We keep losing orders from moulding and machining shops that have no floor left beside their machines. They want a six-axis robot arm that sits on a shelf above the machine, works down into it and serves what stands beside and behind. They run round the clock with their own fitters and pay for every repair. If somebody drives an axis into its end stop at full speed, the gears must survive and the fix must be cheap. A fitter should be able to change the wrist and reset the axes on the shelf.

It has to carry 16 kg on an ISO 9409-1-50-7-M6 tool flange, with the load's centre 150 mm beyond the flange and 120 mm off its axis, plus 10 kg of valves near the elbow. Reach: at least 1,600 mm from the turning axis to the wrist centre, and the wrist centre must get 800 mm below the mounting face. The shelf's front edge is 300 mm ahead of the turning axis. It should turn through 330° or more, at 140°/s on the three big axes and 300°/s on the wrist, and repeat within ±0.1 mm. Keep it under 260 kg for the shelf and the hoist. There is coolant about, so IP65. Our cabinet stays: six 400 V servo drives with brake outputs, one motor cable with a size 16 B plug and one M23 data cable.

We'd make about 400 a year and need the works cost under €15,000. We have CNC turning and milling, sheet metal, welding and a paint line. Around us are grinders, gear cutters, heat treaters, forges, moulders, extruders, electronics firms and foundries for most methods, and drives and bearings come from catalogues.

## Design

**Reaching down past the shelf**

The shoulder's place decides whether the arm clears the shelf. I take a link of 680 mm and a forearm of 670 mm, and let the link dip 80° below level.

- Shoulder 410 mm forward and 450 mm up: the wrist centre gets to 450 − 680 sin 80° − 670 = −890 mm. At shelf height the link's underside is 410 + 79 − 83 = 406 mm from the turning axis, clear of the edge at 300.
- Shoulder 250 mm forward: the same sum gives 246 mm, so the link hits the shelf.
- Shoulder 650 mm up: the wrist stops at −690 mm and misses the 800 asked.

So the column is low and reaches far forward. Stretched out, the wrist centre is 410 + 680 + 671 = 1,761 mm from the axis. With the forearm hanging straight down, its rear is the nearest part to the edge, 56 mm clear.

**One-sided link, motors behind the elbow**

A forked link would need a second bearing at each joint. The reducers have their own output bearings, so a one-sided link is enough if their tilting ratings bear it, which is to be checked.

Wrist motors could sit at the wrist. Three of 2.8 kg, moved 0.9 m outward, add 8.4 × 9.81 × 0.9 = 74 N·m at the shoulder and bring wiring into the wrist. I put them behind the elbow, where they balance the forearm's neck, and drive through two tubes and a rod, one inside the other.

**Torque on each axis**

At the shoulder, stretched and level, with estimated group masses (link 30 kg, forearm 40 kg, wrist 13 kg):

157 N × 1.66 m + 98 × 0.78 + 128 × 1.30 + 392 × 0.68 + 294 × 0.34 ≈ 870 N·m.

| Axis | Static need | Rated / peak | Ratio | Motor speed at rated axis speed |
|---|---|---|---|---|
| A1 | acceleration only | 1,000 / 2,000 N·m | 121 | 3,150 of 3,200 rpm at 156°/s |
| A2 | 870 N·m | 1,000 / 2,000 | 121 | the same |
| A3 | 240 | 410 / 1,000 | 126 | 3,280 of 3,300 at 156°/s |
| A4, A5 | 157 × 0.33 = 52, plus the hand | 78 / 150 | 75 | 4,125 of 4,300 at 330°/s |
| A6 | 157 × 0.12 = 19 | 35 / 70 | 41.5 | 4,250 of 4,300 at 615°/s |

Cycloidal reducers suit the repeatability and the shocks. A1 and A2 share one motor, reducer and motor flange, and the wrist motors are one size. Drives dominate the bill, so fewer kinds help the cost and the buyer's spares shelf.

The link's smallest section is about 135 × 85 mm with 10 mm walls. Taken as a plain box, A2's stop gives 35,000 × 97.5 × 67.5 / (9.2×10⁶) ≈ 25 MPa, against a yield of about 165. Rounded corners raise that somewhat; twist and fatigue are still to be worked out.

**Stops that are spent in a crash**

Rubber buffers throw much of the energy back into the arm, and solid stops pass the blow to the gears. I use turned aluminium tubes that fold and are then replaced, each held by one M4 screw.

At A1 the tube must not fold under the drive: 2,000 / 0.104 = 19 kN. A tube of 20 × 3, 64 long, should fold at about 37 kN over 55% of its length: 37 × 35 = 1,300 J. The arm brings an estimated 790 J, and the drive at rated torque adds 340 J. At peak torque it would add 680 J, and the tube would fall 170 J short. The drives in the cabinet must therefore cut out within 30 ms when an axis lags behind its command, which the buyer has yet to confirm: even at peak torque, A1's then adds only 2,000 × 0.082 = 160 J.

Two such tubes cover 68° of the circle, so a fixed lug would leave less than 292° of turn. The tubes therefore push a loose steel slider along a curved track in the base, which gives ±185°.

Swung back, the link meets the wall round the A1 motor at about 165°. If A2 went to 155°, its tube could fold by only 16 mm before that and take 567 J, against 540 that arrive. A2 therefore ends at 148°, and the tube has room for its full fold: 35 × 24.75 = 866 J, against about 620, since the arm sinks further meanwhile.

At the end of A5's swing, 12 mm are left between the tube's seat and the neck. A tube 17 long would fold by 5 mm and take 65 J, against 63 that arrive and 5 from the drive at rated torque. So it is 20 long and folds by 8 mm: 13 × 8 = 104 J, against 63 + 8, or 63 + 15 at peak torque. It meets the neck sooner, so A5 swings ±128°.

**Materials and processes at 400 a year**

| Pieces | Material | Process |
|---|---|---|
| Base | ductile iron | sand cast, milled |
| Column, link arm, forearm, wrist body, swing housing, connector box | A356 | cast, milled |
| Motor flanges, wrist housings, end cover, nose cap, crush tubes | 6061-T6 | turned; milled where needed |
| Motor plate, gear cover | 6061-T6 | milled |
| Stop blocks, slider | 42CrMo4 | milled; slider flame cut first |
| Shafts, trunnion, tool flange | 42CrMo4 | turned, milled |
| Shaft pulleys / motor pulleys | C45 / 7075-T6 | turned, milled |
| Spur gears | 16MnCr5 | hobbed, hardened, ground |
| Base cover halves | DC01, 1.5 mm | laser cut, rolled |
| Flat covers | 5052-H32, 3 mm | laser cut |
| Motor caps | PA6-GF30 | injection moulded |

Die-casting tools for links this size won't pay back at 400 a year, and milling from billet wastes most of the metal. Castings get draft and 3 mm of stock on machined faces. The base is iron because the slider can strike its track's end with 39 kN on 18 × 14 mm, or 155 MPa. Its weight sits on the shelf and loads no axis.

**Keeping coolant out and grease in**

Pinions and drive shafts pass through lip seals, and the reducers sit on O-rings. Each lubricated room has a filler and a drain, so fitters can change grease in place. Water that gets under the base cover leaves through six floor holes and a gutter under the foot. The A1 motor's well drains into the base.

**Twelve cables round a turning column**

The A1 motor stands on the axis, so cables can't go up the middle. Six power and six resolver cables run in a 50 mm hose round the pedestal, at radius 153, between the pedestal at 123 and the cover at 199. Eight go on in a 42.5 mm hose to the shoulder, through the hollow link, and in a second hose over the forearm. A board in the rear box reads all six resolvers, so one data cable is enough. Every motor cable ends in a plug.

**Assembly and repair**

1. Fit the slider, posts and connector box to the base.
2. Hang the A1 reducer under the column, lower both and bolt the carrier down. Add the A1 motor.
3. Add the A2 reducer, link and motor, then the forearm with its reducer and motor.
4. Put the belt pulleys into the forearm on their own bearings and plug the bench-built wrist into them.
5. Fit belts, motor plate and wrist motors, then the harness and lubricant.

The tubes slide in their pulleys on long keys. To change a wrist, the fitter loosens the rod's clamp through the side of the motor plate, takes out six M8 screws and draws the wrist out. Sprung gauge pins find vee notches to zero A1 to A5; A6 has two engraved lines.

**Check against the brief**

| Target | Verdict |
|---|---|
| 16 kg + 10 kg | holding torque met; A2 is tightest, 870 of 1,000 N·m on estimated masses; acceleration and bearings to be tested; the forearm still needs a seat for the valves |
| Reach 1,600 mm | met, 1,761 |
| 800 mm below the mounting face | met, 890 |
| Shelf edge at 300 mm | met with the forearm vertical, 56 mm clear; at full dip it can lean about 15° outward before the wrist motors meet the edge |
| 330° of turn | met, 370° |
| 140 and 300°/s | met, 156 and at least 330 |
| ±0.1 mm | to be tested |
| Running round the clock | not shown; lives of reducers, bearings, belts and hoses to be worked out |
| 260 kg | not shown: estimated masses are base 86, column 66, link 30, forearm 40, wrist 13, in all 235, under a tenth below; to be weighed |
| IP65 | to be tested |
| Tool flange, cabinet plugs | met: 7 × M6 on 50 mm, 31.5 mm bore; size 16 B and M23 |
| Full-speed stop | not met at A2: backward if the drive pushes on, forward at the shelf's edge; at peak torque A1 and A2 need the cut-off; A3's energy is to be worked out; all stops and the cut-off to be tested |
| Wrist change and zeroing on the shelf | provided for; to be tested |
| €15,000 | not costed; quotes are needed before release; shared drives, castings and sheet covers serve it |

Weak spots, all still open:

- A2's backward stop can take an estimated 866 J. With the drive cut in time, at most 620 + 160 = 780 J arrive. If it pushes on at rated torque, it adds about 250 J, and the 870 J in all leave no room for the guesses in these sums. At peak torque it would add 2,000 × 0.254 = 510 J, and the tube would fall about 260 J short. A2 still needs a stronger tube, and the gears, the link's lug and the stop block's dowels in the column have to be checked for its higher force.
- Forward at full dip, with the forearm vertical, the wrist motors meet the shelf's edge after about 12 mm of fold, or 420 J. At least 620 − 870 × 0.254 = 400 J arrive, plus up to 160 from the drive. A2 must end sooner there; 59° of dip still gives 803 mm.
- A4 and A6 have no hard stops. No cable of the robot passes through the wrist, but an overrun can twist the user's tool lines. A torn air line could drop the part, so the cabinet's settings must limit both axes to ±350° and the manual must demand a gripper that holds its part without air. Their zero marks line up again after a full turn, so the manual must also have the fitter free the tool lines of twist before zeroing. Unless the buyer agrees to this, both axes need stops.
- At the worst fits, a pinion of the three big axes may lie 0.14 mm off centre; its teeth have to be checked for that, or the fits tightened.
- A6 is zeroed by eye, and an error at its lines grows 120 / 31.5 = 3.8 times at the load's centre. It needs a gauge pin too.

I won't release the robot until all are settled. The model still has the weaker tube at A2.

design.py (build123d, millimetres) builds the pieces and their assembly, and ends with product, the parts list, where each made piece names the folder of its shop programs. Its other words: bodies: what moves as one, the first standing still; joins: how the copies of a body hold; joints: a tree, each at 0 in the pose drawn; lifts_off: kept on by its weight, or free to be pulled out; couples: gears, screws, belts and cables; followers: pushed along until they touch; cables: drawn only; order: each copy with the way it comes from, and how far; show: about six seconds of the product at work; stands: false if it is held, hung or bolted down; mounted: what a wall, door or bench holds; pushed: stays until it is moved on; yearly: how many are made in a year; spec: the ratings, loads, sizes and flows of such a product; drives: what moves each axis; tools: tool points with their payload; tolerances: datums, sizes and fits that matter, by piece. Part 1 of 5:

FILE: design.py
"""Six-axis industrial robot arm, 16 kg payload, with a low shelf column."""

import functools
import math
from bisect import bisect
from collections import namedtuple
from itertools import accumulate

from build123d import *


SHOULDER_X, SHOULDER_Z = -410, 450
LINK_LENGTH = 680
FOREARM_LENGTH = 670
ELBOW_OFFSET = 35  # A3 lies above the forearm's axis
HAND_LENGTH = 158
BASE_TURN, LINK_RISE, FOREARM_DIP = -18, 48.5, 59

# Fits and threads
LEAD = 0.5  # lead-in chamfer
SLIP = 0.04  # a pilot is this much under its bore
TIGHT = 0.02  # a pressed shaft is this much over its bore
K5, N7, K6 = 0.006, 0.015, 0.004  # how tight a bearing sits on its journal, in aluminium and in steel
PUSH = 0.01  # play of a motor's spigot, and of a hub or ring that goes on by hand
PILOT = 0.02  # play of the pilots that centre a pinion between its planets
GLUE_GAP, BOND_GAP = 0.1, 0.03  # play of a pan and of a bearing that are set in retaining compound
DOWEL_POSITION = 0.025  # the zone in which the axis of a locating dowel's hole lies
DOWEL_SLIP = 0.02  # a dowel is tight in its housing; the piece that comes off is reamed this much over
STOCK = 3  # on the cast faces that are machined
PITCH = {3: 0.5, 4: 0.7, 5: 0.8, 6: 1, 8: 1.25, 10: 1.5, 12: 1.75, 20: 2.5}
CLEAR = {3: 3.4, 4: 4.5, 5: 5.5, 6: 6.6, 8: 9, 10: 11, 12: 13.5, 20: 22}
COUNTERBORE = {4: 7.5, 5: 9.5, 6: 11, 8: 14}
HEAD = {3: (5.5, 2.5), 4: (7, 3), 5: (8.5, 4), 6: (10, 5), 8: (13, 6), 10: (16, 8), 12: (18, 10), 20: (30, 17)}  # ISO 4762: head, key
WASHER = {5: (5.3, 10, 1), 10: (10.5, 20, 2)}  # ISO 7089: hole, outside, thickness
Key = namedtuple("Key", "w length sunk proud")  # DIN 6885; proud is the depth of the hub's keyway
ROD_KEY, TUBE_KEY, GEAR_KEY = Key(2, 8, 1.2, 1), Key(3, 10, 1.8, 1.4), Key(4, 8, 2.5, 1.8)
Bearing = namedtuple("Bearing", "bore outside width")
Bolts = namedtuple("Bolts", "m points")


def polar(r, degrees):
    return r * math.cos(math.radians(degrees)), r * math.sin(math.radians(degrees))


def bolt_circle(m, pcd, count, first=0):
    return Bolts(m, tuple(polar(pcd / 2, first + 360 * k / count) for k in range(count)))


def single(m):
    return Bolts(m, ((0, 0),))


def bolt_square(m, width, height):
    return Bolts(m, tuple((x * width / 2, y * height / 2) for x, y in ((1, 1), (-1, 1), (-1, -1), (1, -1))))


# Cycloidal reducers; z = 0 is the back of the flange and the output looks along +z
Reducer = namedtuple("Reducer", "body flange thick back nose out ring carrier bore case_bolts out_bolts through posts post lobes crank ratio rated")
MAIN_BOLTS = Bolts(12, tuple(polar(56, a + b) for a in (60, 180, 300) for b in (-13, 13)))
ELBOW_POSTS = tuple(polar(42, a + b) for a in (60, 180, 300) for b in (-13, 13))
PITCH_BOLTS = bolt_circle(5, 53, 6, 30)
MAIN_GEAR = Reducer(176, 208, 22, 22, 52, 58, 164, 140, 26, bolt_circle(8, 192, 12), MAIN_BOLTS, True, MAIN_BOLTS.points, 20, 39, 40, 121, 1000)
ELBOW_GEAR = Reducer(134, 159, 16, 16, 43, 49, 124, 106, 20, bolt_circle(6, 147, 12, 15), bolt_circle(10, 86, 6), False, ELBOW_POSTS, 15, 39, 30, 126, 410)
ROLL_GEAR = Reducer(90, 115, 9, 26, 18, 22, 84, 72, 36, bolt_circle(5, 102, 8, 22.5), bolt_circle(5, 60, 6), False, bolt_circle(0, 56, 8).points, 9, 75, 0, 75, 78)
PITCH_GEAR = Reducer(80, 104, 8, 4, 34, 38, 74, 64, 20, bolt_circle(5, 93, 8, 22.5), PITCH_BOLTS, True, PITCH_BOLTS.points, 9, 74, 0, 75, 78)
TOOL_GEAR = Reducer(62, 80, 8, 16, 27, 30, 57, 50, 16, bolt_circle(4, 72, 8, 22.5), bolt_circle(4, 42, 8, 22.5), False, bolt_circle(0, 36, 8).points, 7, 49, 0, 49, 35)
PLANET_WIDTH, CAM, BACK_PLATE = 7, 3, 12

# Servo motors; z = 0 is the flange's seat and the shaft points along -z
Motor = namedtuple("Motor", "side corner waist spigot bolts flange length shaft shaft_length key sockets cap_bolts")
MAIN_MOTOR = Motor(142, 186, 146, 130, bolt_circle(10, 165, 4, 45), 14, 220, 24, 40, Key(8, 28, 4, 3.3), (155, 205), bolt_circle(4, 108, 4, 45))
ELBOW_MOTOR = Motor(126, 156, 115, 110, bolt_circle(8, 130, 4, 45), 12, 165, 19, 40, Key(6, 28, 3.5, 2.8), (100, 150), bolt_circle(4, 82, 4, 45))
WRIST_MOTOR = Motor(68, 88, 65, 60, bolt_circle(5, 75, 4, 45), 8, 174, 14, 30, Key(5, 20, 3, 2.3), (80, 150), None)
TOOL_MOTOR = WRIST_MOTOR._replace(shaft_length=15, key=None)  # A6: the short plain shaft ends with the coupling's hub
SPIGOT_HEIGHT = 3
CAP_HEIGHT, CAP_WALL, CAP_BOSS, CAP_BOSS_RISE, CAP_DUCT, CAP_DUCT_RISE = 18, 3, 44, 16, 30, 4
CAP_BLEND, CAP_BLEND_INSIDE = 1.5, 4  # at the foot of boss and duct
SOCKET_D, SOCKET_HEIGHT, PLUG_D, PLUG_RISE, PLUG_TAIL, PLUG_LENGTH = 17, 7, 21, 19, 38, 48

# Motor flange of A1 and A2, and the column's web that it shares with the reducer
WEB = 28
FLANGE_D, FLANGE_HEIGHT, FLANGE_PILOT, FLANGE_ROOM, FLANGE_ROOM_TOP, FLANGE_GRIP = 208, 50, 5, 146, 30, 18
FLANGE_BOLTS = Bolts(6, tuple(polar(96, a + b) for a in (0, 90, 180, 270) for b in (-15, 15)))
FLANGE_STEP_D, FLANGE_STEP, FLANGE_PLUGS, FLANGE_O_RING = 166, 12, ((0, 80), (0, -80)), -2.5
CORD, CORD_GROOVE, CORD_GLAND = 1.5, 2, 1.2  # O-rings are squeezed by a fifth
MAIN_SEAL, ELBOW_SEAL, TUBE_SEAL, TRUNNION_SEAL, CROSS_SEAL = Bearing(40, 52, 7), Bearing(20, 30, 7), Bearing(30, 42, 7), Bearing(50, 62, 5), Bearing(10, 22, 5)
ECCENTRIC_SEAL, NECK_SEAL, ROD_SEAL = Bearing(20, 28, 4), Bearing(20, 35, 7), Bearing(9, 16, 3)  # close the gaps between the three drive shafts
SEAL_CONE = {10: (8.8, 2), 20: (17.5, 2.5), 30: (28, 3), 40: (35, 6), 50: (46.4, 3.5)}  # small end and length of the cone that leads a shaft into its lip
SET_M = 4  # set screws of the keyed hubs, a quarter turn from the key
PILOT_DEPTH = 4  # recess that centres a main carrier

# Lubricant goes in on a reducer's motor side, and out through its carrier and a drilled way in the hub
PLUG_M, PLUG_PITCH, PLUG_THREAD, PLUG_SEAT_D = 10, 1, 10, 16  # DIN 906 and DIN 908
OIL_WAY, GREASE_WAY = 5, 10
Drain = namedtuple("Drain", "under r angle")  # under the hub's face
BASE_DRAIN, SHOULDER_DRAIN, ELBOW_DRAIN = Drain(23, 119.5, 120), Drain(17, 111.5, 0), Drain(14, 85, 270)

# Base; its own front looks along -y
FOOT_D, FOOT_HEIGHT, FLOOR = 476, 45, 30
FOOT_CHAMFER = 1.5  # cast, below the parting line, so that the mounting face ends in a blunt edge
RELIEF_D, RELIEF, DRAINS = 316, 6, bolt_circle(6, 294, 6, 30)
GUTTER, GUTTER_DEPTH = (polar(RELIEF_D / 2 - 12, 135), polar(FOOT_D / 2 + 4, 135), 12), 4  # lets drained water out from under the foot
PEDESTAL_FOOT, PEDESTAL_TOP, PEDESTAL_WALL, PEDESTAL_ROOF = 246, 238, 16, 36
A1_SEAT = 294
BASE_TOP = A1_SEAT - MAIN_GEAR.out + PILOT_DEPTH
ANCHOR_R, ANCHOR_ANGLES, ANCHOR_POCKET, ANCHOR_SEAT = 218, (270, 30, 150), 36, 24
ANCHORS = Bolts(20, tuple(polar(ANCHOR_R, a) for a in ANCHOR_ANGLES))
FOOT_PINS, FOOT_PIN_DEPTH = Bolts(12, ((-210, 0), (210, 0))), 20
TAIL_WIDTH, TAIL_END = 220, 290  # carries the connector box
COVER_R, COVER_T, COVER_HEIGHT, COVER_LAP = 199, 1.5, 333, 3
FRONT_SCREWS, REAR_SCREWS = (70, 240), (165, 240)  # the rear ones lie above the connector box
POST_D, POST_LENGTH, POST_GRIP = 20, 255, 25
POST_R = COVER_R - COVER_T / 2 - POST_D / 2
POST_BOLTS = Bolts(8, ((0, -POST_R), (0, POST_R)))
RIM_R, RIM_CLIP_ANGLE, RIM_EARTH_ANGLE, EARTH_M, EARTH_THREAD, TERMINAL_T, TERMINAL_REACH = 186, 195, 135, 5, 10, 1.7, 15.75

# Connector box; its floor lies on z = 0 and it opens along +z
BOX_WIDTH, BOX_HEIGHT, BOX_DEPTH, BOX_WALL, BOX_FLOOR, BOX_Y = 260, 140, 110, 10, 10, 206
BOX_BOLTS = Bolts(6, ((-60, 255), (60, 255)))
LID_T, LID_BOLTS = 4, Bolts(4, (*((x, y) for x in (-105, -35, 35, 105) for y in (-65, 65)), (-125, 0), (125, 0)))
GASKET_T, GASKET_GAP, GASKET_WIDTH = 2, 1.6, 12
GASKET_EDGES = [(BOX_WIDTH + 1 - 2 * inset, BOX_HEIGHT + 1 - 2 * inset, corner) for inset, corner in ((0, 16), (GASKET_WIDTH, 8))]
PARTITION_X, PARTITION_T, PARTITION_GATE = -48, 6, 40  # screens the board from the motor phases
PORT_X, PORT_D, PORT_SLEEVE, BOX_EARTH = -82, 56, 55, (-104, 40)
BOARD_X, BOARD_WIDTH, BOARD_HEIGHT, BOARD_T, BOARD_SEAT, STANDOFF = 34, 150, 100, 1.6, 14, 10
BOARD_BOLTS = bolt_square(3, 140, 90)
RESOLVER_SOCKETS, SIGNAL_SOCKETS = [(x, y) for y in (32, -32) for x in (-40, 0, 40)], ((-66, 10), (-66, -10))
POWER_CUTOUT, POWER_BOLTS = (36, 82), bolt_square(4, 32, 103)  # heavy-duty connector, size 16 B
DATA_AT, DATA_D, PROBE_AT, PROBE_D = (20, 0), 20, (80, 0), 16  # an M23 and an M12 socket, so that neither takes the other's plug
PROBE_MATE, PROBE_CORE, PROBE_DEEP, PROBE_FLANGE, PROBE_FACE, PROBE_TAIL = 12, 8.4, 9, 20, 4, 15  # IEC 61076-2-101, A-coded

# Column: x, y from and to, z from and to, fullness, widest line
COLUMN_ROWS = [
    (-532, -22, 74, 328, 572, 6, 450),
    (-385, -30, 74, 331, 580, 6, 448),
    (-300, -78, 74, 360, 586, 4, 428),
    (-215, -118, 74, 383, 576, (3, 4), 396),
    (-120, -152, 80, 385, 556, (3, 4), 396),
    (-30, -176, 112, 385, 530, (3, 4), 396),
    (45, -166, 120, 385, 502, (3, 4), 396),
    (132, -158, 116, 385, 490, (3, 4), 396),
]
COLUMN_ROOM = [(-289, -72, 56, 404, 564, 3.5, 430), (-215, -104, 56, 404, 557, 3, 425), (-120, -134, 56, 404, 539, 3, 425), (-30, -156, 70, 404, 511, 3, 425), (25, -150, 70, 404, 490, 3, 425)]
NOSE_R, COLUMN_PARTING = 122, 396
DISC_D, DISC_BOTTOM, DISC_TOP, HUB_D = 412, 381, 404, 244
POCKET_D, SPOT_D = 222, 213  # cast pocket and machined face round a motor flange or reducer
LUG_X, LUG_D, LUG_HALF, LUG_EYE = 232, 44, 16, 16
LIFT_HOLE, LEAD_HOLE, LEAD_Y, SIDE_HOLE_D = (10, 424), (-264, 455), -99, 26
RISER_ANGLES, GLAND_R, GROMMET_R = (80, 34, 55), 168, 174  # all leads rise through the disc in the sector that the A1 hose never sweeps
HOSE_HOLE, A1_HOLE, A2_HOLE = (polar(r, angle) for r, angle in zip((GLAND_R, GROMMET_R, GROMMET_R), RISER_ANGLES))
FAR_HOLE, FAR_Y = (-128, 446), 79  # the A2 leads enter the beam here
WELL_DRAIN_D, WELL_DRAIN_ANGLES, WELL_DRAIN_DEPTH = 10, (45, 135, 225, 315), 19  # from the floor of the A1 motor's well into the base
GROMMET_D, GROMMET_LENGTH, NUT_POCKET_D, GLAND_WALL = 40, 25, 70, 7  # a motor plug passes each hole
HATCH_X, HATCH_Z, HATCH_Y, HATCH_D, HATCH_COVER = -205, 478, 78, 70, 104
HATCH_BOLTS = bolt_circle(5, 88, 4, 45)
SHEET = 3

# Link arm, shoulder at the origin: x, z from and to, -y from and to, fullness, widest line
LINK_PARTING = 135
LINK_ROWS = [(x, low, high, -far, -95, n, -LINK_PARTING) for x, low, high, far, n in (
    (-768, -88, 88, 184, 5), (-650, -87, 86, 184, 5), (-540, -80, 62, 180, 4), (-340, -83, 52, 180, 4),
    (-160, -91, 48, 182, 4), (-90, -98, 70, 184, 4.5), (-20, -104, 102, 184, 5), (104, -104, 104, 184, 5))]
LINK_ROOM = [(x, low, high, -far, -near, 3.5, -LINK_PARTING) for x, low, high, far, near in (
    (-752, -72, 72, 172, 118), (-640, -72, 70, 172, 118), (-540, -69, 51, 170, 106), (-340, -73, 42, 170, 105),
    (-160, -81, 38, 172, 106), (-90, -86, 56, 172, 116), (-20, -88, 86, 172, 118), (88, -88, 88, 172, 118))]
A2_SEAT, A3_SEAT = 30, 45  # y of the reducers' flanges
SHOULDER_PAD = A2_SEAT + MAIN_GEAR.out - PILOT_DEPTH
ELBOW_PAD = A3_SEAT + ELBOW_GEAR.out - PILOT_DEPTH
ELBOW_SCREW_SEAT, ELBOW_SPOT_D = 114, 108
OPENING_D, OPENING_Y, LINK_COVER_D, LINK_COVER_BOLTS = 116, 190, 148, bolt_circle(5, 133, 4, 45)
SHOULDER_HUB_D, ELBOW_HUB_D, HUB_SET_BACK, LINK_EARTH = 222, 169, 1, (0, -14)
CLAMP_EARS, EAR_D, EAR_T = Bolts(6, ((0, 122), (-LINK_LENGTH, 97))), 32, 18  # hold the casting on its fixture
LINK_PAD, LINK_PAD_LENGTH, LINK_PAD_WIDTH = (-516, 90, -34), 44, 22  # stands on the near face, below the elbow
HOSE_D, HOSE_BORE, BASE_HOSE_D = 42.5, 36, 50  # two-part corrugated conduits
GLAND_D, GLAND_PITCH, GLAND_HEIGHT, GLAND_THREAD = 50, 1.5, 26, 14

# Ranges: A2 and A3 about +y, from the stretched and level arm
A1_LIMIT, A2_RANGE, A3_RANGE, OVERRUN, A2_OVERRUN = 185, (-80, 148), (-154, 130), 2, 1

# Crush tubes end an overrun at full speed, load and reach. A tube folds by up to 55% of its length, above its drive's peak force, and is then renewed.
# A1 folds at 37 kN, A3 at 14 kN and A5 at 13 kN, all with rated torque still driving; A2 at 35 kN, with the drive cut.
# Swung back, the link meets the column at 165 degrees, so A2's range ends early enough for the whole fold
Crush = namedtuple("Crush", "d wall length floor tip", defaults=(3, 0))  # with a tip, the foot is a cone down to that diameter, which centres the tube in a drilled pocket
COLUMN_CRUSH, SHOULDER_CRUSH, ELBOW_CRUSH, WRIST_CRUSH = Crush(20, 3, 64), Crush(18, 3, 45), Crush(20, 1.5, 40), Crush(18, 1.5, 20, 5, 6)
CRUSH_M, CRUSH_THREAD, DRILL_POINT = 4, 8, 118

# Stops of A1 and A2: a dowelled block on the reducer's flange carries two crush tubes, which meet a lug of the link arm, or at A1 a slider in the base
Stop = namedtuple("Stop", "tube r z outer half dowel")  # half and dowel: the angles from the block's middle to a tube's middle and to a dowel
COLUMN_STOP, SHOULDER_STOP = Stop(COLUMN_CRUSH, 104, 20, 119, 48, 23), Stop(SHOULDER_CRUSH, 97.5, 18.5, 108.5, 37, 6.5)
STOP_AT, STOP_R, STOP_INNER, STOP_HEIGHT, STOP_GRIP, STOP_SEAT = 45, 96, 88.5, 30, 22, 64
STOP_BOLTS = Bolts(8, (polar(STOP_R, -15), polar(STOP_R, 15)))
STOP_DOWEL_D, STOP_DOWEL_SUNK, STOP_DOWEL_PROUD = 10, 16, 17  # both holes are blind, so a dowel can't walk out
STOP_DOWEL_HOLE = 10.3  # in flange and block: the dowels are tight in the column alone, and take a crash's shear
LUG_INNER, LUG_OUTER, STOP_LUG = 90, 108, 21
SLIDER_R, SLIDER_WIDTH, SLIDER_FOOT, SLIDER_HEAD, SLIDER_HEIGHT = 99, 18, 55, 30, 36  # foot and head as half angles
TRACK_WIDTH, TRACK_DEPTH, SLIDER_OVERHANG, SLIDER_NECK = 18.5, 14, 11, 15

# Stop of A3: a horn on the forearm carries two crush tubes, which meet a lug of the link arm
HORN_R, HORN_Y, HORN_THREAD = 115, 77, 10
HORN_HALF, HORN_WIDTH, HORN_ROOT, HORN_TOP, HORN_RELIEF = 18, 32, 61, 92, 16
ELBOW_LUG_INNER, ELBOW_LUG_OUTER, ELBOW_LUG_Y = 112, 146, 62

# Zeroing: a probe on a cartridge presses its pin onto the next link and finds the bottom of a vee notch there
GAUGE_D, GAUGE_HEIGHT, GAUGE_M, GAUGE_PIN, GAUGE_GAP, NOTCH, NOTCH_HALF = 18, 12, 8, 7, 9, 1.5, 5
HOLDER_T, HOLDER_WIDTH, HOLDER_BACK, HOLDER_REACH, HOLDER_LENGTH, HOLDER_THREAD = 10, 30, 5, 24, 38, 12
HOLDER_BOLTS, PAD_LENGTH, PAD_WIDTH = Bolts(5, ((0, -8), (0, 8))), 34, 20
GAUGE_POST_R, GAUGE_POST_T, GAUGE_POST_LENGTH = 191.5, 10, 308  # the clips of the A1 hose pass 5 inside it
A2_GAUGE_R, A2_GAUGE_ANGLE, A2_NOTCH_ANGLE, A2_NOTCH_Y = 146, 120, 190, 92
A3_GAUGE_R, A3_GAUGE_ANGLE = 138, 262
A4_GAUGE_X, A5_GAUGE_X, A5_NOTCH_Y = 151, 70, 31
MARK, MARK_HALF = 0.4, 4  # A6 is set by two engraved lines

# Forearm, origin under the elbow: x, z from and to, -y from and to, fullness, widest line
NOSE_X, REAR_X = -435, 118
FOREARM_ROWS = [
    (NOSE_X - 70, -76, 76, -74.5, 74.5, 2, 0),
    (-394, -76, 76, -74.5, 74.5, 2, 0),
    (-372, -68, 68, -68, 68, 2, 0),
    (-345, -52, 52, -52, 52, 2, 0),
    (-300, -52, 52, -52, 52, 2, 0),
    (-200, -59, 60, -57, 59, 2.2, 0),
    (-110, -68, 78, -58, 70, 2.6, 0),
    (-30, -82, 108, -58, 78, 3.2, 0),
    (30, -104, 118, -56, 72, 4, 0),
    (85, -135, 135, -50, 54, 5, 0),
    (REAR_X, -137, 137, -48, 48, 5, 0),
    (REAR_X + 60, -137, 137, -48, 48, 5, 0),
]
FOREARM_ROOM = [
    (NOSE_X - 70, -44, 44, -44, 44, 2, 0), (-300, -44, 44, -44, 44, 2, 0), (-200, -50, 51, -47, 49, 2.2, 0), (-140, -55, 61, -42, 52, 2.4, 0),
    (-90, -60, 72, -21, 42, 3, 0), (-30, -70, 90, -19, 38, 3.5, 0), (20, -86, 98, -19, 38, 4, 0), (54, -95, 101, -19, 38, 4, 0)]
NOSE_BORE, NOSE_PILOT, NOSE_BOLTS = 96, 6, Bolts(8, tuple(polar(67, a + b) for a in (0, 180) for b in (-22, 0, 22)))  # a driver passes between the wrist's cheeks
ELBOW_BOSS_D, ELBOW_BOSS_Y, ELBOW_RECESS_D, PLANET_ROOM_D = 184, 72, 165, 116
PAN_SEAT, PAN_FLANGE, PAN_FLOOR, PAN_D, PAN_WALL = 23, 3, 25, 112, 2.5  # below the reducer's flange
ELBOW_FILLER_R, ELBOW_FILLER_Y, ELBOW_THREAD = 93, 27, 16
A3_MOTOR_Y, PINION_BORE = -58, 42
A3_RECESS, A3_RECESS_CORNER = 160, 34
RIB_ENDS, RIB_WIDTH, RIB_Y, RIB_DEPTH = ((0, -76), (94, -118)), 10, -55, 24  # runs on from the recess's lower edge to the rear
BELT_ROOM_X, BELT_ROOM_WIDTH = 76, 63  # a belt passes beside a pulley's flange
RETAINER_X, RETAINER_RUN, RETAINER_WIDTH, RETAINER_BOLTS, TUBE_PASSAGE = 74, 16, 53, bolt_circle(5, 70, 2), 44
WINDOW_D, WINDOW_SEAT_D, WINDOW_X, WINDOW_Y, WINDOW_Z = 32, 38, 97, 44, 93  # to guide each belt on and to measure its tension
CLIP_POSTS = ((-152, 0, 82), (-95, -22, 96), (-42, 0, 145))  # seats of the hose clips; the last is free for a tool's supply line
Clip = namedtuple("Clip", "d wall reach tail rise width bolts")
HOSE_CLIP, CLIP_T, CLIP_THREAD = Clip(HOSE_D, 3, 32, 8, 21, 15, single(6)), 2, 10
HARNESS_CLIP = Clip(BASE_HOSE_D, 2.5, 35, 5.5, 28, 30, bolt_circle(6, 16, 2))  # two screws keep it from swivelling
CLIP_R, DISC_CLIP_ANGLES = 188.5, (124, 108)  # the A1 hose hangs under the column's disc

# Wrist motors, their plate and their belts
MOTOR_SPACING = 95
WRIST_SEATS = ((130, -MOTOR_SPACING), (146, MOTOR_SPACING), (156, 0))  # x and z for A4, A5, A6
PLATE_LENGTH, PLATE_WIDTH, PLATE_CORNER, PLATE_STEP = 272, 96, 36, 37
BELT_TAKE_UP = 0.75  # an outer motor slides this far each way on its screws, and its flange always covers its slot
BELT_SLACK = 3.5  # held off its seat, it moves this far inboard to take its belt
PLATE_BOLTS, PLATE_DOWELS = bolt_square(8, 98, 78), Bolts(5, ((-20, 39), (20, -39)))
BELT_PITCH, BELT_WIDTH, BELT_LAND, BELT_BACK, BELT_TOOTH, BELT_DEPTH = 5, 9, 0.57, 1.2, 3, 2  # HTD 5M
PULLEY_TEETH, PULLEY_FACE, PULLEY_FLANGE, PULLEY_RIM, GROOVE_WIDTH, GROOVE_DEPTH = 32, 11, 54, 1.5, 3.3, 2.2
PULLEY_D = PULLEY_TEETH * BELT_PITCH / math.pi - 2 * BELT_LAND
BELT_REACH = 40  # from a motor's seat to the middle of its belt
MOTOR_PULLEY_LENGTH, MOTOR_HUB_D, PULLEY_SCREW_AT, PULLEY_NOSE = 46, 30, 14, 4

# Drive shafts; x in the forearm
TUBE_BEARING, PULLEY_BEARING = Bearing(35, 47, 7), Bearing(25, 37, 7)
MIDDLE_BEARING, NECK_BEARING, ROD_BEARING = Bearing(20, 32, 7), Bearing(20, 47, 14), Bearing(8, 19, 6)
CROSS_BEARING, COVER_BEARING, CHEEK_BEARING = Bearing(10, 30, 9), Bearing(10, 19, 5), Bearing(50, 65, 7)
STEADY_BEARING, TAIL_BEARING, JACKET_D = Bearing(9, 14, 4.5), Bearing(8, 14, 4), 15.25  # a rubber jacket seats each in the drawn bore of the pitch tube
Shaft = namedtuple("Shaft", "d bore end_d front rear front_end rear_end key key_at")  # key_at runs from an end to the middle of its key
ROLL_TUBE = Shaft(30, 22, 28, -490, 83, 20, 21.5, TUBE_KEY, 13)
PITCH_TUBE = Shaft(20, 15, 19, -641, 111, 17, 26.5, ROD_KEY, 9.5)
TOOL_ROD = Shaft(9.5, 0, 8, -661, 131, 19, 25, ROD_KEY, 7)
ROD_WASHER, ROD_LAND = 1, 6  # the washer pushes the rod's seal into the pitch tube; the lip runs on a ground land
LIP_TRACKS = {ROLL_TUBE: (45, 70), PITCH_TUBE: (80, 135), TOOL_ROD: (TOOL_ROD.front_end, TOOL_ROD.front_end + ROD_LAND)}  # from the front end: where lip seals run, the shafts are induction hardened and ground
FLOAT, SLIDING_KEY, TIP_LENGTH, TIP_TAPER = 2, 16, 2.5, 1.5  # each tube is fixed in the wrist alone; its rear end plugs into its pulley, and slides there with the heat
TAIL_X, TUBE_BEARING_X = TOOL_ROD.rear - TOOL_ROD.rear_end, RETAINER_X - TUBE_BEARING.width
STEADY_X = -265  # a ball bearing here and one in the roll flange keep the inner shafts' whirling speed above 6000 rpm
Circlip = namedtuple("Circlip", "d t groove slot lug back hole")  # DIN 471
GEAR_CLIP, SHIM = Circlip(12, 1, 11.5, 1.1, 3.3, 1.8, 1.7), 0.3
SnapRing = namedtuple("SnapRing", "d t groove slot width")  # flat wire without lugs, so it touches only one ring of a thin bearing
ROLL_SNAP, PITCH_SNAP, FLANGE_SNAP, SNAP_ROOM = SnapRing(35, 1.5, 34, 1.6, 2.3), SnapRing(25, 1.2, 24.2, 1.3, 1.75), SnapRing(32, 1.2, 32.8, 1.3, 1.75), 3
COUPLING_D, COUPLING_LENGTH, COUPLING_HUB, CLAMP_OFFSET, CLAMP_SEAT = 32, 32, 11, 11, 4
COUPLING_X = WRIST_SEATS[2][0] - SPIGOT_HEIGHT - 0.5 - COUPLING_LENGTH  # it lies on the shoulder of the motor's shaft

# Wrist, origin at its centre
ROLL_SEAT, INPUT_FRONT, INPUT_D, INPUT_LIP_D, INPUT_GRIP = 170, 155, 152, 140, 54
INPUT_BACK = NOSE_X + FOREARM_LENGTH
ROLL_FLANGE_D, BODY_BACK, BODY_FLANGE = 114, 118, 10
BODY_BOLTS = Bolts(5, tuple(polar(50, a + b) for a in (90, 270) for b in (-36, -12, 12, 36)))  # beside the hand's swing
BODY_LIP, BODY_LIP_Z, BODY_BEVEL = 2, 54, 30  # the flange is bevelled above and below, where the hand runs into its stops
ROLL_FLANGE_PILOT, ROLL_FLANGE_GRIP, BODY_THREAD, PITCH_THREAD = 4, 22, 16, 14
HEAD_R, HEAD_HALF, HEAD_RECESS, GEAR_ROOM_D, NECK_BEARING_X, NECK_ROOT_D = 40, 34, 2, 43, 46, 88
NECK_ROWS = [(10, -30, 30, -29, 29, 3, 0), (60, -31, 31, -29, 29, 3, 0), (85, -36, 36, -29, 29, 3, 0), (112, -41, 41, -29, 29, 2.6, 0)]
SWING_R, SWING_FRONT, GEAR_FACE, REDUCER_FACE, FORK_HALF, FORK_TIP, A5_LIMIT = 58, 114, 63, 62, 36, 43, 128
A5_END, WRIST_STOP, WRIST_STOP_POCKET = 135, (80, 41), 24  # a crush tube in each flank of the fork meets the neck, and is folded at A5_END, where its seat has this x and z
SWING_ROWS = [(-SWING_FRONT - 2 * STOCK, -44, 44, -44, 70, (8, 2.1), 0), (-95, -47, 47, -50, 70, (8, 2.6), 0), (-55, -52, 52, -68, 70, (8, 5), 0), (-15, -57, 57, -70, 70, 8, 0), (SWING_R, -SWING_R, SWING_R, -70, 70, 8, 0)]
MODULE, BACKLASH, CROSS_TEETH, LAY_TEETH, SPUR_WIDTH, SPUR_Y, SPUR_BORE = 1.5, 0.1, 52, 44, 9, 52, 12
LAY_X = -MODULE * (CROSS_TEETH + LAY_TEETH) / 2
GEAR_FLOOR, CROSS_BEARING_Y, COVER_BEARING_Y, MITRE_PASSAGE, TRUNNION_PASSAGE = 50.5, 36, 64, 28, 54
Mitre = namedtuple("Mitre", "teeth face hub back bore key screw_at")  # the apex is the origin
PITCH_DRIVER, PITCH_DRIVEN, SMALL_MITRE = Mitre(26, 6, 28, NECK_BEARING_X, 19, ROD_KEY, 38), Mitre(26, 6, 28, 30, 12, GEAR_KEY, 26), Mitre(16, 5, 16, 22, 8, ROD_KEY, 17.8)
TRUNNION_TOP, TRUNNION_SEAT, TRUNNION_BOLTS = 51.5, 46.5, bolt_circle(4, 40, 4, 45)
CROSS_TURN = 180 / SMALL_MITRE.teeth  # the angles at which the teeth of the A6 train mesh
LAY_TURN = (180 - CROSS_TURN * CROSS_TEETH) / LAY_TEETH
SPUR_HOLES = bolt_circle(14, 36, 4, 45 - CROSS_TURN)  # for a press tool on the bearing's outer ring, the trunnion's screws and a puller
GEAR_COVER_R, GEAR_COVER_FRONT, GEAR_COVER_HALF, GEAR_COVER_CORNER, GEAR_COVER_T, GEAR_COVER_EDGE = 53, 113, 40, 14, 11, 5
GEAR_COVER_BOSS_D, GEAR_COVER_BOSS, GEAR_COVER_GRIP = 64, 5, 4
GEAR_COVER_BOLTS = Bolts(4, tuple((x, s * z) for x, z in ((33, 34), (-42, 38), (-102, 30)) for s in (1, -1)))
GEAR_COVER_DOWELS = Bolts(4, ((-30, 41), (-54, -40)))
END_COVER_D, END_COVER_HEIGHT, END_COVER_GRIP = 112, 27, 15
NOSE_CAP_D, NOSE_CAP_LENGTH, NOSE_CAP_GRIP = 85, 32, 22
TOOL_D, TOOL_BORE, TOOL_BORE_DEPTH, TOOL_HOLES, TOOL_GRIP = 63, 31.5, 6, bolt_circle(6, 50, 8), 9  # ISO 9409-1-50-7-M6; the first hole takes the pin
INPUT_PLUG_X, INPUT_FLAT, OIL_WAY_X = 208, 75, -92

BASE = Rot(0, 0, BASE_TURN)
SHOULDER = Pos(SHOULDER_X, 0, SHOULDER_Z)
LINK = SHOULDER * Rot(0, LINK_RISE, 0)
ELBOW = LINK * Pos(-LINK_LENGTH, 0, 0) * Rot(0, -LINK_RISE - FOREARM_DIP, 0)
FOREARM = ELBOW * Pos(0, 0, -ELBOW_OFFSET)
WRIST = FOREARM * Pos(-FOREARM_LENGTH, 0, 0)


def facing(way, x=0, y=0, z=0):
    """The plane of a face that looks along way."""
    normal = tuple((1 if way[0] == "+" else -1) * (way[1] == a) for a in "XYZ")
    return Plane((x, y, z), x_dir=(0, 0, 1) if way[1] == "X" else (1, 0, 0), z_dir=normal)


# Machined faces that a piece, its mate and its program share
A1_FACE = facing("-Z", z=A1_SEAT)
A2_FACE = facing("+Y", SHOULDER_X, A2_SEAT, SHOULDER_Z)
HATCH_FACE = facing("+Y", HATCH_X, HATCH_Y, HATCH_Z)
LUG_FACES = (facing("+Y", LUG_X, LUG_HALF, COLUMN_PARTING), facing("-Y", LUG_X, -LUG_HALF, COLUMN_PARTING))
SHOULDER_FACE, ELBOW_FACE = facing("-Y", 0, SHOULDER_PAD), facing("-Y", -LINK_LENGTH, ELBOW_PAD)
ELBOW_SPOT = facing("+Y", -LINK_LENGTH, ELBOW_SCREW_SEAT)
OPENING_FACES = (facing("+Y", 0, OPENING_Y), facing("+Y", -LINK_LENGTH, OPENING_Y))
A3_FACE, A3_MOTOR_FACE = facing("+Y", 0, A3_SEAT, ELBOW_OFFSET), facing("-Y", 0, A3_MOTOR_Y, ELBOW_OFFSET)
NOSE_FACE, REAR_FACE = facing("-X", NOSE_X), facing("+X", REAR_X)
BODY_FACE, HEAD_FAR, HEAD_NEAR = facing("+X", BODY_BACK), facing("+Y", y=HEAD_HALF), facing("-Y", y=-HEAD_HALF)
CHEEK_FAR, CHEEK_NEAR, A6_FACE = facing("+Y", y=REDUCER_FACE), facing("-Y", y=-GEAR_FACE), facing("-X", -SWING_FRONT)
BOX_FACE = facing("+Y", 0, BOX_Y, FOOT_HEIGHT + BOX_HEIGHT / 2 + 4)
FAR_FACE = facing("+Y", FAR_HOLE[0], FAR_Y, FAR_HOLE[1])
RIM_CLIP = Plane((*polar(CLIP_R, RIM_CLIP_ANGLE), FOOT_HEIGHT), x_dir=polar(1, RIM_CLIP_ANGLE - 90), z_dir=(0, 0, 1))
DISC_CLIPS = [Plane((*polar(CLIP_R, angle), DISC_BOTTOM), x_dir=polar(1, angle + 90), z_dir=(0, 0, -1)) for angle in DISC_CLIP_ANGLES]
WELL_DRAINS = [Plane((*polar(HUB_D / 2 + 2, angle), A1_SEAT + WEB + STOCK), z_dir=polar(1, angle)) for angle in WELL_DRAIN_ANGLES]


def radial(way, r, degrees, y, x=0, z=0):
    """A face that looks along y, at a polar place about (x, z); its own x points outward."""
    u, w = polar(1, degrees)
    return Plane((x + r * u, y, z + r * w), x_dir=(u, 0, w), z_dir=facing(way).z_dir)


# Each stop lug stands in the middle of the arc that its crush tubes never reach: its angle, and the half angle of its flanks
SHOULDER_LUG = (180 - STOP_AT + sum(A2_RANGE) / 2, 180 - (A2_RANGE[1] - A2_RANGE[0]) / 2 - SHOULDER_STOP.half - A2_OVERRUN)
ELBOW_LUG = (-sum(A3_RANGE) / 2, 180 - (A3_RANGE[1] - A3_RANGE[0]) / 2 - OVERRUN)
TRACK_MIDDLE = 270 - STOP_AT  # opposite the block when the arm looks to the base's front
SLIDER_TRAVEL = A1_LIMIT + OVERRUN + COLUMN_STOP.half + SLIDER_HEAD - 180
HORN_FACES = [facing(way, -HORN_R, HORN_Y, ELBOW_OFFSET + side * HORN_HALF) for way, side in (("+Z", 1), ("-Z", -1))]
FORK_SEATS = [Plane(Rot(0, -side * A5_END, 0) * facing(way, WRIST_STOP[0], 0, side * WRIST_STOP[1]).location) for way, side in (("-Z", 1), ("+Z", -1))]


def stop_dowels(stop, middle=0):
    return [polar(STOP_R, middle + side * stop.dowel) for side in (-1, 1)]


def crush_seats(stop):
    return [Plane(Rot(0, 0, side * stop.half) * facing(way, stop.r, -side * stop.tube.length / 2, stop.z).location) for way, side in (("+Y", 1), ("-Y", -1))]


# Seats of the gauge holders, and the faces that carry the notches
PIN_REACH = HOLDER_T + GAUGE_GAP
A1_PAD = Plane((-GAUGE_POST_R, 0, FOOT_HEIGHT + GAUGE_POST_LENGTH), x_dir=(-1, 0, 0), z_dir=(0, 0, 1))
A1_NOTCH = facing("-Z", -GAUGE_POST_R - HOLDER_REACH, 0, A1_PAD.origin.Z + PIN_REACH)
A2_PAD = radial("+Y", A2_GAUGE_R - HOLDER_REACH, A2_GAUGE_ANGLE, A2_NOTCH_Y - PIN_REACH, SHOULDER_X, SHOULDER_Z)
A2_NOTCH = radial("-Y", A2_GAUGE_R, A2_NOTCH_ANGLE, A2_NOTCH_Y)
A3_PAD = radial("+Y", A3_GAUGE_R - HOLDER_REACH, A3_GAUGE_ANGLE, ELBOW_LUG_Y - PIN_REACH, z=ELBOW_OFFSET)
A3_NOTCH = radial("-Y", A3_GAUGE_R, ELBOW_LUG[0], ELBOW_LUG_Y, -LINK_LENGTH)
A4_PAD = radial("+Y", ROLL_SEAT - A4_GAUGE_X - HOLDER_REACH, 90, ROLL_FLANGE_D / 2 + GAUGE_GAP)
A4_NOTCH = radial("+Y", ROLL_SEAT - ROLL_GEAR.out - A4_GAUGE_X, 90, ROLL_FLANGE_D / 2)
A5_NOTCH = facing("+Y", A5_GAUGE_X, A5_NOTCH_Y)
A5_EAR = A5_NOTCH.offset(PIN_REACH)
GAUGE_POST_BOLTS = Bolts(6, [(-GAUGE_POST_R, y) for _, y in HOLDER_BOLTS.points])

# Plugs
ELBOW_FILLER = facing("+Z", 0, ELBOW_FILLER_Y, ELBOW_OFFSET + ELBOW_FILLER_R)
WINDOWS = [facing("+Y", WINDOW_X, WINDOW_Y, side * WINDOW_Z) for side in (1, -1)]
BELT_DRAIN = facing("-Z", 104, 0, -136)
HEAD_DRAIN = facing("-Z", z=-HEAD_R)
OIL_PLUGS, OIL_PLUG_DEPTHS = (facing("+Y", -84, 49), facing("-Z", 0, -54, -51)), (38, 12)


# Lofted bodies
def section(x, y0, y1, z0, z1, n, mid, slope, side):
    """The outline across X at x: y0 to y1 wide at height mid, z0 to z1 high. n: 2 an ellipse, 3 full, 6 nearly square; (above, below) if they differ. Both halves lean in from mid by slope, the draft."""
    y, half, edges = (y0 + y1) / 2, (y1 - y0) / 2, []
    for high, power in zip((z1 - mid, z0 - mid), n if isinstance(n, tuple) else (n, n)):
        if abs(high) < 1e-6:
            edges.append(Edge.make_line((x, y1, mid), (x, y0, mid)))
            continue
        lean = min(slope * abs(high), 0.6 * half)
        turns = [k * math.pi / 400 for k in range(401)]
        rise = [abs(math.sin(t)) ** (2 / power) if 0 < k < 400 else 0 for k, t in enumerate(turns)]
        fine = [Vector(x, y + (half - lean * r) * math.copysign(abs(math.cos(t)) ** (2 / power), math.cos(t)), mid + high * r) for t, r in zip(turns, rise)]
        run = [0, *accumulate((b - a).length for a, b in zip(fine, fine[1:]))]
        spots = [(bisect(run, s := run[-1] * k / 12) - 1, s) for k in range(1, 12)]
        points = [fine[0], *(fine[i] + (fine[i + 1] - fine[i]) * ((s - run[i]) / (run[i + 1] - run[i])) for i, s in spots), fine[-1]]
        ways = [Vector(0, -lean, way * high).normalized() * (run[-1] / 12) for way in (1, -1)]
        edges.append(Edge.make_spline(points, ways, parameters=list(range(13)), scale=False))
    return Wire([edges[side < 0], Edge.make_line((x, y0, mid), (x, y1, mid))] if side else edges)


def rounded(s, depth, how):
    """Rows that close the end s over depth: a "dome", a barrel about "y" or "z" (which narrows at its tip, for draft), or "flat" with an edge of that radius."""
    x, y0, y1, z0, z1, n, mid = s
    y, out = (y0 + y1) / 2, []
    for f in (0.12, 0.2, 0.3, 0.4, 0.5, 0.6, 0.7, 0.8, 0.87, 0.93, 0.97, 0.99, 1):
        fy, fz = {"dome": (f, f), "y": (1, f), "z": (f, 1 - (1 - f) ** 4 * 1.3), "flat": (1, 1)}[how]
        edge = abs(depth) * (1 - f) * (how == "flat")
        out.append((x + depth * (1 - math.sqrt(1 - f * f)), y + (y0 - y) * fy + edge, y + (y1 - y) * fy - edge, mid + (z0 - mid) * fz + edge, mid + (z1 - mid) * fz - edge, n, mid))
    return out


def even(rows):
    """Rows at even steps, on curves that pass through the given ones and never overshoot them: a loft through uneven sections bulges."""
    flat = [(*r[:5], *(r[5] if isinstance(r[5], tuple) else (r[5], r[5])), r[6]) for r in rows]
    steps = [math.hypot(b[0] - a[0], max(abs(v - u) for u, v in zip(a[1:5], b[1:5]))) for a, b in zip(flat, flat[1:])]
    rates = [[(v - u) / h for u, v in zip(a, b)] for a, b, h in zip(flat, flat[1:], steps)]
    slopes = [rates[0], *([2 * p * q / (p + q) if p * q > 0 else 0 for p, q in zip(a, b)] for a, b in zip(rates, rates[1:])), rates[-1]]
    out, count = [], min(max(round(sum(steps) / 15), 20), 40)
    for i in range(count):
        s, k = i * sum(steps) / (count - 1), 0
        while k < len(steps) - 1 and s > steps[k]:
            s, k = s - steps[k], k + 1
        t, h = s / steps[k], steps[k]
        r = [(1 + 2 * t) * (1 - t) ** 2 * a + t * (1 - t) ** 2 * h * p + t * t * (3 - 2 * t) * b + t * t * (t - 1) * h * q for a, b, p, q in zip(flat[k], flat[k + 1], slopes[k], slopes[k + 1])]
        out.append((*r[:5], (r[5], r[6]), r[7]))
    return out


def laid(rows, wall, start, end, past):
    rows = [(*r[:5], r[5] if len(r) > 5 else 2.5, r[6] if len(r) > 6 else (r[3] + r[4]) / 2) for r in rows]
    if wall:
        slope = lambda k, i: (rows[min(k + 1, len(rows) - 1)][i] - rows[max(k - 1, 0)][i]) / (rows[min(k + 1, len(rows) - 1)][0] - rows[max(k - 1, 0)][0])
        rows = [(r[0], *(r[i] + wall * math.hypot(1, slope(k, i)) * (1 if i % 2 else -1) for i in range(1, 5)), *r[5:]) for k, r in enumerate(rows)]
    for way, how in ((1, start), (-1, end)):
        first, rest = (rows[0], rows[1:]) if way > 0 else (rows[-1], rows[-2::-1])
        first = (first[0] + way * (wall if how else -past * bool(wall)), *first[1:])
        rows = ((rounded(first, way * max(how[0] - wall, 1), how[1]) if how else [first]) + rest)[::way]
    return even(rows)


def body(rows, wall=0.0, start=None, end=None, side=0, past=1.0, draft=1.5, at=Plane.XY):
    """A smooth solid along X through rows (x, y0, y1, z0, z1, n, mid); n and mid may be left off; mid = z0 (a flat bottom) is for solid bodies with square or dome ends only.
    start, end: (depth, "dome", "y", "z" or "flat") closes that end inside the first or last x, round or with an edge radius, and the next row lies further in than depth; None cuts it square and leaves it open.
    With wall: the room inside, which runs past an open end. side: 1 or -1 gives only what lies above or below mid; a room then reaches 1 past it, so that a half shell is the one less the other. at: where X, Y and Z lie."""
    rows = [(*r[:6], r[6] - side * bool(wall)) for r in laid(rows, wall, start, end, past)]
    near = [(rows[max(k - 1, 0)], rows[min(k + 1, len(rows) - 1)]) for k in range(len(rows))]
    steep = [min(math.hypot(1, max(abs(b[1] - a[1]), abs(b[2] - a[2])) / (b[0] - a[0])), 4) for a, b in near]
    return Solid.make_loft([at * section(*r, math.tan(math.radians(draft)) * s, side) for r, s in zip(rows, steep)])


# Features
def turned(profile, on=Plane.XY, mode=Mode.ADD):
    """Revolves corners (diameter, z) about the plane's normal; a third number rounds that corner."""
    with BuildSketch(Plane(on.origin, x_dir=on.x_dir, z_dir=-on.y_dir), mode=Mode.PRIVATE) as half:
        with BuildLine():
            Polyline([(p[0] / 2, p[1]) for p in profile], close=True)
        make_face()
        for d, z, radius in (p for p in profile if len(p) == 3):
            fillet(half.vertices().sort_by_distance((d / 2, z, 0))[0], radius)
    return revolve(half.sketch, Axis(on.origin, on.z_dir), mode=mode)


def at(plane, point, rise=0):
    return Plane(plane.from_local_coords((*point, rise)), x_dir=plane.x_dir, z_dir=plane.z_dir)


def bore(plane, d, depth, points=((0, 0),), above=0):
    """Flat-bottomed holes into a face; above clears what stands over it."""
    with Locations([at(plane, p, above).location for p in points]):
        Cylinder(d / 2, depth + above, align=(Align.CENTER, Align.CENTER, Align.MAX), mode=Mode.SUBTRACT)


def seat(plane, d, depth):
    """A fitting bore with its lead-in."""
    turned([(0, -depth), (d, -depth), (d, -LEAD), (d + 2 * LEAD, 0), (0, 0)], plane, Mode.SUBTRACT)


def tap_drill(m, pitch=None):
    return round(m - (pitch or PITCH[m]) + 0.01, 1)


def tapped(plane, bolts, depth):
    """Blind threads, drilled three pitches deeper."""
    bore(plane, tap_drill(bolts.m), depth + 3 * PITCH[bolts.m], bolts.points)
    bore(plane, bolts.m, depth, bolts.points)


def counterbored(plane, bolts, depth, above):
    """Clearance holes under the plane on which the heads bear, and the heads' room above it."""
    bore(plane, CLEAR[bolts.m], depth, bolts.points)
    bore(plane, COUNTERBORE[bolts.m], 0, bolts.points, above)


def boss(plane, d, depth, taper=3):
    """A cast boss under a face that is machined later: drafted, with crowned stock on top."""
    grow = 2 * (depth + STOCK) * math.tan(math.radians(taper))
    turned([(0, -depth), (d + grow, -depth), (d, STOCK - 1), (0, STOCK - 1 + d / 80)], plane)


def pad(plane, depth, length=PAD_LENGTH, width=PAD_WIDTH):
    """A cast pad under a face that is machined later."""
    with BuildSketch(plane.offset(STOCK - 1), mode=Mode.PRIVATE) as top:
        RectangleRounded(width, length, 4)
    extrude(top.sketch, -depth - STOCK + 1, taper=-1.5)


def drafted_cheeks(half, height):
    """A section that is widest at the parting line."""
    with BuildSketch(mode=Mode.PRIVATE) as outline:
        Polygon((half, 0), (half - 1, height), (1 - half, height), (-half, 0), (1 - half, -height), (half - 1, -height), align=None)
    return outline.sketch


def slot_cut(plane, a, b, width, above):
    """What a cutter clears above a face on its way from a to b."""
    with BuildSketch(plane, mode=Mode.PRIVATE) as slot:
        SlotCenterPoint((Vector(*a) + Vector(*b)) / 2, b, width)
    extrude(slot.sketch, above, mode=Mode.SUBTRACT)


PAD_CUT = ((0, -PAD_LENGTH / 2), (0, PAD_LENGTH / 2), PAD_WIDTH + 2)


def holder_seat(plane, cut=PAD_CUT):
    slot_cut(plane, *cut, 12)
    tapped(plane, HOLDER_BOLTS, HOLDER_THREAD)


def notch(plane, half, depth=NOTCH):
    """A 90 degree vee along the face's x."""
    with BuildSketch(plane.offset(LEAD), mode=Mode.PRIVATE) as top:
        SlotCenterToCenter(2 * half, 2 * (depth + LEAD) + 0.05)
    extrude(top.sketch, -depth - LEAD, taper=45, mode=Mode.SUBTRACT)


def plug_hole(face, depth):
    bore(face, tap_drill(PLUG_M, PLUG_PITCH), depth)
    bore(face, PLUG_M, PLUG_THREAD, above=2)


def drain_mouth(face, drain):
    out = face.from_local_coords((*polar(1, drain.angle), 0)) - face.origin
    return Plane(face.origin + out * drain.r - face.z_dir * drain.under, x_dir=face.z_dir, z_dir=out)


def drain_way(face, drain):
    """From the middle of a carrier's seat to a plug in the hub's side."""
    bore(face, GREASE_WAY, drain.under + GREASE_WAY / 2)
    plug_hole(drain_mouth(face, drain), drain.r)


def wedge(angle, half, back):
    """What lies between two flanks; each is parallel to a radius at angle +- half, and stands back from it."""
    with BuildSketch(mode=Mode.PRIVATE) as outline:
        with Locations(polar(back / math.sin(math.radians(half)), angle)):
            Polygon((0, 0), polar(200, angle - half), polar(200, angle + half), align=None)
    return outline.sketch


def sector(inner, outer, flanks):
    with BuildSketch(mode=Mode.PRIVATE) as outline:
        Circle(outer)
        Circle(inner, mode=Mode.SUBTRACT)
        add(flanks, mode=Mode.INTERSECT)
        fillet([v for v in outline.vertices() if flanks.wire().distance_to(v) < 0.01], 1.5)
    return outline.sketch


def set_screw_hole(hub, z):
    bore(facing("+Y", 0, hub / 2, z), SET_M, hub / 2)


def keyway(bore_d, key, low, high):
    """A hub's keyway, toward +x."""
    with Locations((0, 0, low)):
        Box(bore_d / 2 + key.proud, key.w, high - low, align=(Align.MIN, Align.CENTER, Align.MIN), mode=Mode.SUBTRACT)

def key_seat(d, key, z, mode=Mode.SUBTRACT):
    """A shaft's keyseat toward +x, or the key that lies in it."""
    with BuildSketch(facing("+X", d / 2 - key.sunk, 0, z), mode=Mode.PRIVATE) as slot:
        SlotOverall(key.length, key.w - TIGHT * (mode == Mode.SUBTRACT))
    extrude(slot.sketch, key.w, mode=mode)


# Base
@functools.cache
def base_casting():
    with BuildPart() as casting:
        top, rim, under = BASE_TOP + STOCK, FOOT_HEIGHT + STOCK, FOOT_CHAMFER + STOCK
        turned([(0, -STOCK), (FOOT_D + 2 - 2 * under, -STOCK), (FOOT_D + 2, FOOT_CHAMFER), (FOOT_D - 2, rim, 22), (350, rim, 4), (336, FLOOR, 8), (PEDESTAL_FOOT, FLOOR, 12), (PEDESTAL_TOP, top, 3), (0, top)])
        with BuildSketch(facing("+Z", 0, TAIL_END - 55, FOOT_CHAMFER), mode=Mode.PRIVATE) as tail:
            RectangleRounded(TAIL_WIDTH, 110, 20)
        extrude(tail.sketch, rim - FOOT_CHAMFER - 0.5, taper=2)
        extrude(tail.sketch, -under, taper=45)
    return casting.part


def base_room():
    with BuildPart() as room:
        turned([(0, -STOCK), (RELIEF_D, -STOCK), (RELIEF_D - 4, RELIEF, 3), (PEDESTAL_FOOT - 2 * PEDESTAL_WALL, RELIEF, 6),
                (PEDESTAL_TOP - 2 * PEDESTAL_WALL, BASE_TOP - PEDESTAL_ROOF, 12), (0, BASE_TOP - PEDESTAL_ROOF)])
    return room.part


def arc_slot(middle, half, width, overhang=0):
    """A round-ended arc on the slider's radius; overhang widens it outward."""
    with BuildSketch(mode=Mode.PRIVATE) as outline:
        SlotArc(Edge.make_circle(SLIDER_R + overhang / 2, start_angle=middle - half, end_angle=middle + half), width + overhang)
    return outline.sketch


def make_base():
    with BuildPart() as base:
        add(base_casting())
        add(base_room(), mode=Mode.SUBTRACT)
        under, top = facing("-Z"), facing("+Z", z=BASE_TOP)
        bore(under, 800, 0, above=10)
        bore(top, PEDESTAL_FOOT, 0, above=10)
        turned([(300, FOOT_HEIGHT), (800, FOOT_HEIGHT), (800, 60), (300, 60)], mode=Mode.SUBTRACT)
        seat(top, MAIN_GEAR.carrier, PILOT_DEPTH)
        tapped(top.offset(-PILOT_DEPTH), MAIN_BOLTS, 23)
        drain_way(top, BASE_DRAIN)
        extrude(top * arc_slot(TRACK_MIDDLE, SLIDER_FOOT + SLIDER_TRAVEL, TRACK_WIDTH), TRACK_DEPTH, dir=(0, 0, -1), mode=Mode.SUBTRACT)
        tapped(RIM_CLIP, HARNESS_CLIP.bolts, CLIP_THREAD)
        tapped(Plane.XY.offset(FOOT_HEIGHT), Bolts(EARTH_M, [polar(RIM_R, RIM_EARTH_ANGLE)]), EARTH_THREAD)
        slot_cut(Plane.XY, *GUTTER, GUTTER_DEPTH)
        with BuildSketch(Plane.XY.offset(ANCHOR_SEAT)):
            with PolarLocations(ANCHOR_R + 20, len(ANCHOR_ANGLES), ANCHOR_ANGLES[0]):
                SlotCenterToCenter(40, ANCHOR_POCKET)
        extrude(amount=FOOT_HEIGHT, mode=Mode.SUBTRACT)
        bore(under, CLEAR[ANCHORS.m], FOOT_HEIGHT, [(x, -y) for x, y in ANCHORS.points])
        bore(under, CLEAR[DRAINS.m], FLOOR, DRAINS.points)
        bore(under, FOOT_PINS.m, FOOT_PIN_DEPTH, FOOT_PINS.points)
        for bolts in (POST_BOLTS, BOX_BOLTS, GAUGE_POST_BOLTS):
            counterbored(under.offset(POST_GRIP - FOOT_HEIGHT), Bolts(bolts.m, [(x, -y) for x, y in bolts.points]), POST_GRIP, FOOT_HEIGHT)
    return base.part


def slider_head(overhang):
    with BuildSketch(mode=Mode.PRIVATE) as outline:
        add(arc_slot(0, SLIDER_FOOT, SLIDER_WIDTH, overhang))
        add(wedge(0, SLIDER_HEAD, COLUMN_CRUSH.length / 2), mode=Mode.INTERSECT)
    return outline.sketch


def make_trailing_stop():
    """A1 turns more than once round, so its crush tubes push this slider to either end of the track. Its long foot reaches under the block, so it can't tip out."""
    with BuildPart() as slider:
        extrude(arc_slot(0, SLIDER_FOOT, SLIDER_WIDTH), TRACK_DEPTH, dir=(0, 0, 1))
        for overhang, low in ((0, 0), (SLIDER_OVERHANG, SLIDER_NECK)):  # the head reaches out over the track's wall, to meet a tube's whole mouth
            extrude(Pos(0, 0, low) * slider_head(overhang), SLIDER_HEIGHT - low, dir=(0, 0, 1))
    return slider.part


def seam_screws(port):
    """The angle and the height of a cover half's screws; the ported half is fitted turned round."""
    return [(-angle if port else angle, z) for angle, heights in ((-90, FRONT_SCREWS), (90, REAR_SCREWS)) for z in heights]


def base_cover(port):
    """Half of the black cover. The halves lie off centre by half a sheet, so each laps over the other at one seam."""
    with BuildPart() as cover:
        with BuildSketch(Plane.XZ.rotated((0, 0, -90 - COVER_LAP))):
            with Locations((COVER_R, 0)):
                Rectangle(COVER_T, COVER_HEIGHT, align=Align.MIN)
        revolve(axis=Axis.Z, revolution_arc=180 + 2 * COVER_LAP)
        outward = lambda angle, z: Plane((*polar(COVER_R + 5, angle), z), z_dir=(*polar(1, angle), 0))
        for screw in seam_screws(port):
            bore(outward(*screw), CLEAR[6], 15)
        if port:  # the harness's slot is open to the seam, so the half slides off sideways
            bore(outward(PORT_ANGLE, PORT_Z), COVER_PORT_D, 15)
            with BuildSketch(Plane.XZ.rotated((0, 0, -100))):
                with Locations((COVER_R, PORT_Z)):
                    Rectangle(10, COVER_PORT_D)
            revolve(axis=Axis.Z, revolution_arc=100 + PORT_ANGLE, mode=Mode.SUBTRACT)
            with Locations((COVER_R, 0, GAUGE_POST_LENGTH + HOLDER_T / 2)):  # the A1 gauge holder looks out here
                Box(10, *GAUGE_WINDOW, mode=Mode.SUBTRACT)
    return cover.part


PORT_ANGLE, PORT_Z, COVER_PORT_D = -64, BOX_FACE.origin.Z - FOOT_HEIGHT, 60
GAUGE_WINDOW = (HOLDER_WIDTH + 4, HOLDER_T + 2)


def make_base_cover():
    return base_cover(False)


def make_ported_base_cover():
    return base_cover(True)


def make_cover_post():
    with BuildPart() as post:
        Cylinder(POST_D / 2, POST_LENGTH, align=(Align.CENTER, Align.CENTER, Align.MIN))
        tapped(facing("-Z"), single(POST_BOLTS.m), 18)
        bore(facing("-Y", y=-POST_D / 2), 6, POST_D, [(0, z) for z in sorted({*FRONT_SCREWS, *REAR_SCREWS})])
    return post.part


def make_gauge_post():
    with BuildPart() as post:
        Box(GAUGE_POST_T, HOLDER_WIDTH, GAUGE_POST_LENGTH, align=(Align.CENTER, Align.CENTER, Align.MIN))
        tapped(facing("-Z"), Bolts(GAUGE_POST_BOLTS.m, HOLDER_BOLTS.points), HOLDER_THREAD)
        tapped(Plane.XY.offset(GAUGE_POST_LENGTH), HOLDER_BOLTS, HOLDER_THREAD)
    return post.part


def make_gauge_holder():
    with BuildPart() as holder:  # set at the works, where its screws are locked and sealed
        with BuildSketch():
            with Locations((HOLDER_LENGTH / 2 - HOLDER_BACK, 0)):
                RectangleRounded(HOLDER_LENGTH, HOLDER_WIDTH, HOLDER_BACK)
        extrude(amount=HOLDER_T)
        top = Plane.XY.offset(HOLDER_T)
        bore(top, CLEAR[HOLDER_BOLTS.m], HOLDER_T, HOLDER_BOLTS.points)
        bore(top, GAUGE_M, HOLDER_T, [(HOLDER_REACH, 0)])
    return holder.part


BOX_FOOT = facing("+Y", y=BOX_FACE.origin.Z - FOOT_HEIGHT)
BOX_FOOT_BOLTS = Bolts(BOX_BOLTS.m, [(x, BOX_Y - y) for x, y in BOX_BOLTS.points])
BOARD_FACE, BOX_EARTH_FACE = facing("+Z", BOARD_X, 0, BOARD_SEAT), facing("+Z", *BOX_EARTH, BOARD_SEAT + 2)


@functools.cache
def box_casting():
    with BuildPart() as casting:
        rim = Plane.XY.offset(BOX_DEPTH + STOCK)
        with BuildSketch(rim):
            RectangleRounded(BOX_WIDTH, BOX_HEIGHT, 16)
        extrude(amount=-BOX_DEPTH - STOCK, taper=1.2)
        fillet(casting.edges().group_by(Axis.Z)[0], 6)
        with BuildSketch(rim):  # two feet
            with Locations([(x, BOX_HEIGHT / 2) for x, _ in BOX_BOLTS.points]):
                RectangleRounded(28, 18, 5)
        extrude(amount=-BOX_DEPTH + 12, taper=1.2)
        with BuildPart(mode=Mode.SUBTRACT) as room:
            with BuildSketch(rim):
                RectangleRounded(BOX_WIDTH - 2 * BOX_WALL, BOX_HEIGHT - 2 * BOX_WALL, 9)
            extrude(amount=BOX_FLOOR - BOX_DEPTH - STOCK, taper=1.6)
            fillet(room.edges().group_by(Axis.Z)[0], 4)
        with BuildSketch(Plane.YZ.offset(PARTITION_X)):  # the resolver leads cross the partition in a notch
            with Locations((0, BOX_DEPTH + STOCK)):
                Rectangle(BOX_HEIGHT - BOX_WALL, BOX_DEPTH - STOCK, align=(Align.CENTER, Align.MAX))
                SlotOverall(2 * PARTITION_GATE, PARTITION_GATE, rotation=90, mode=Mode.SUBTRACT)
        extrude(amount=PARTITION_T / 2, both=True)
        for point in BOARD_BOLTS.points:
            boss(at(BOARD_FACE, point), 11, 6, 5)
        boss(BOX_EARTH_FACE, 13, 8, 5)
    return casting.part
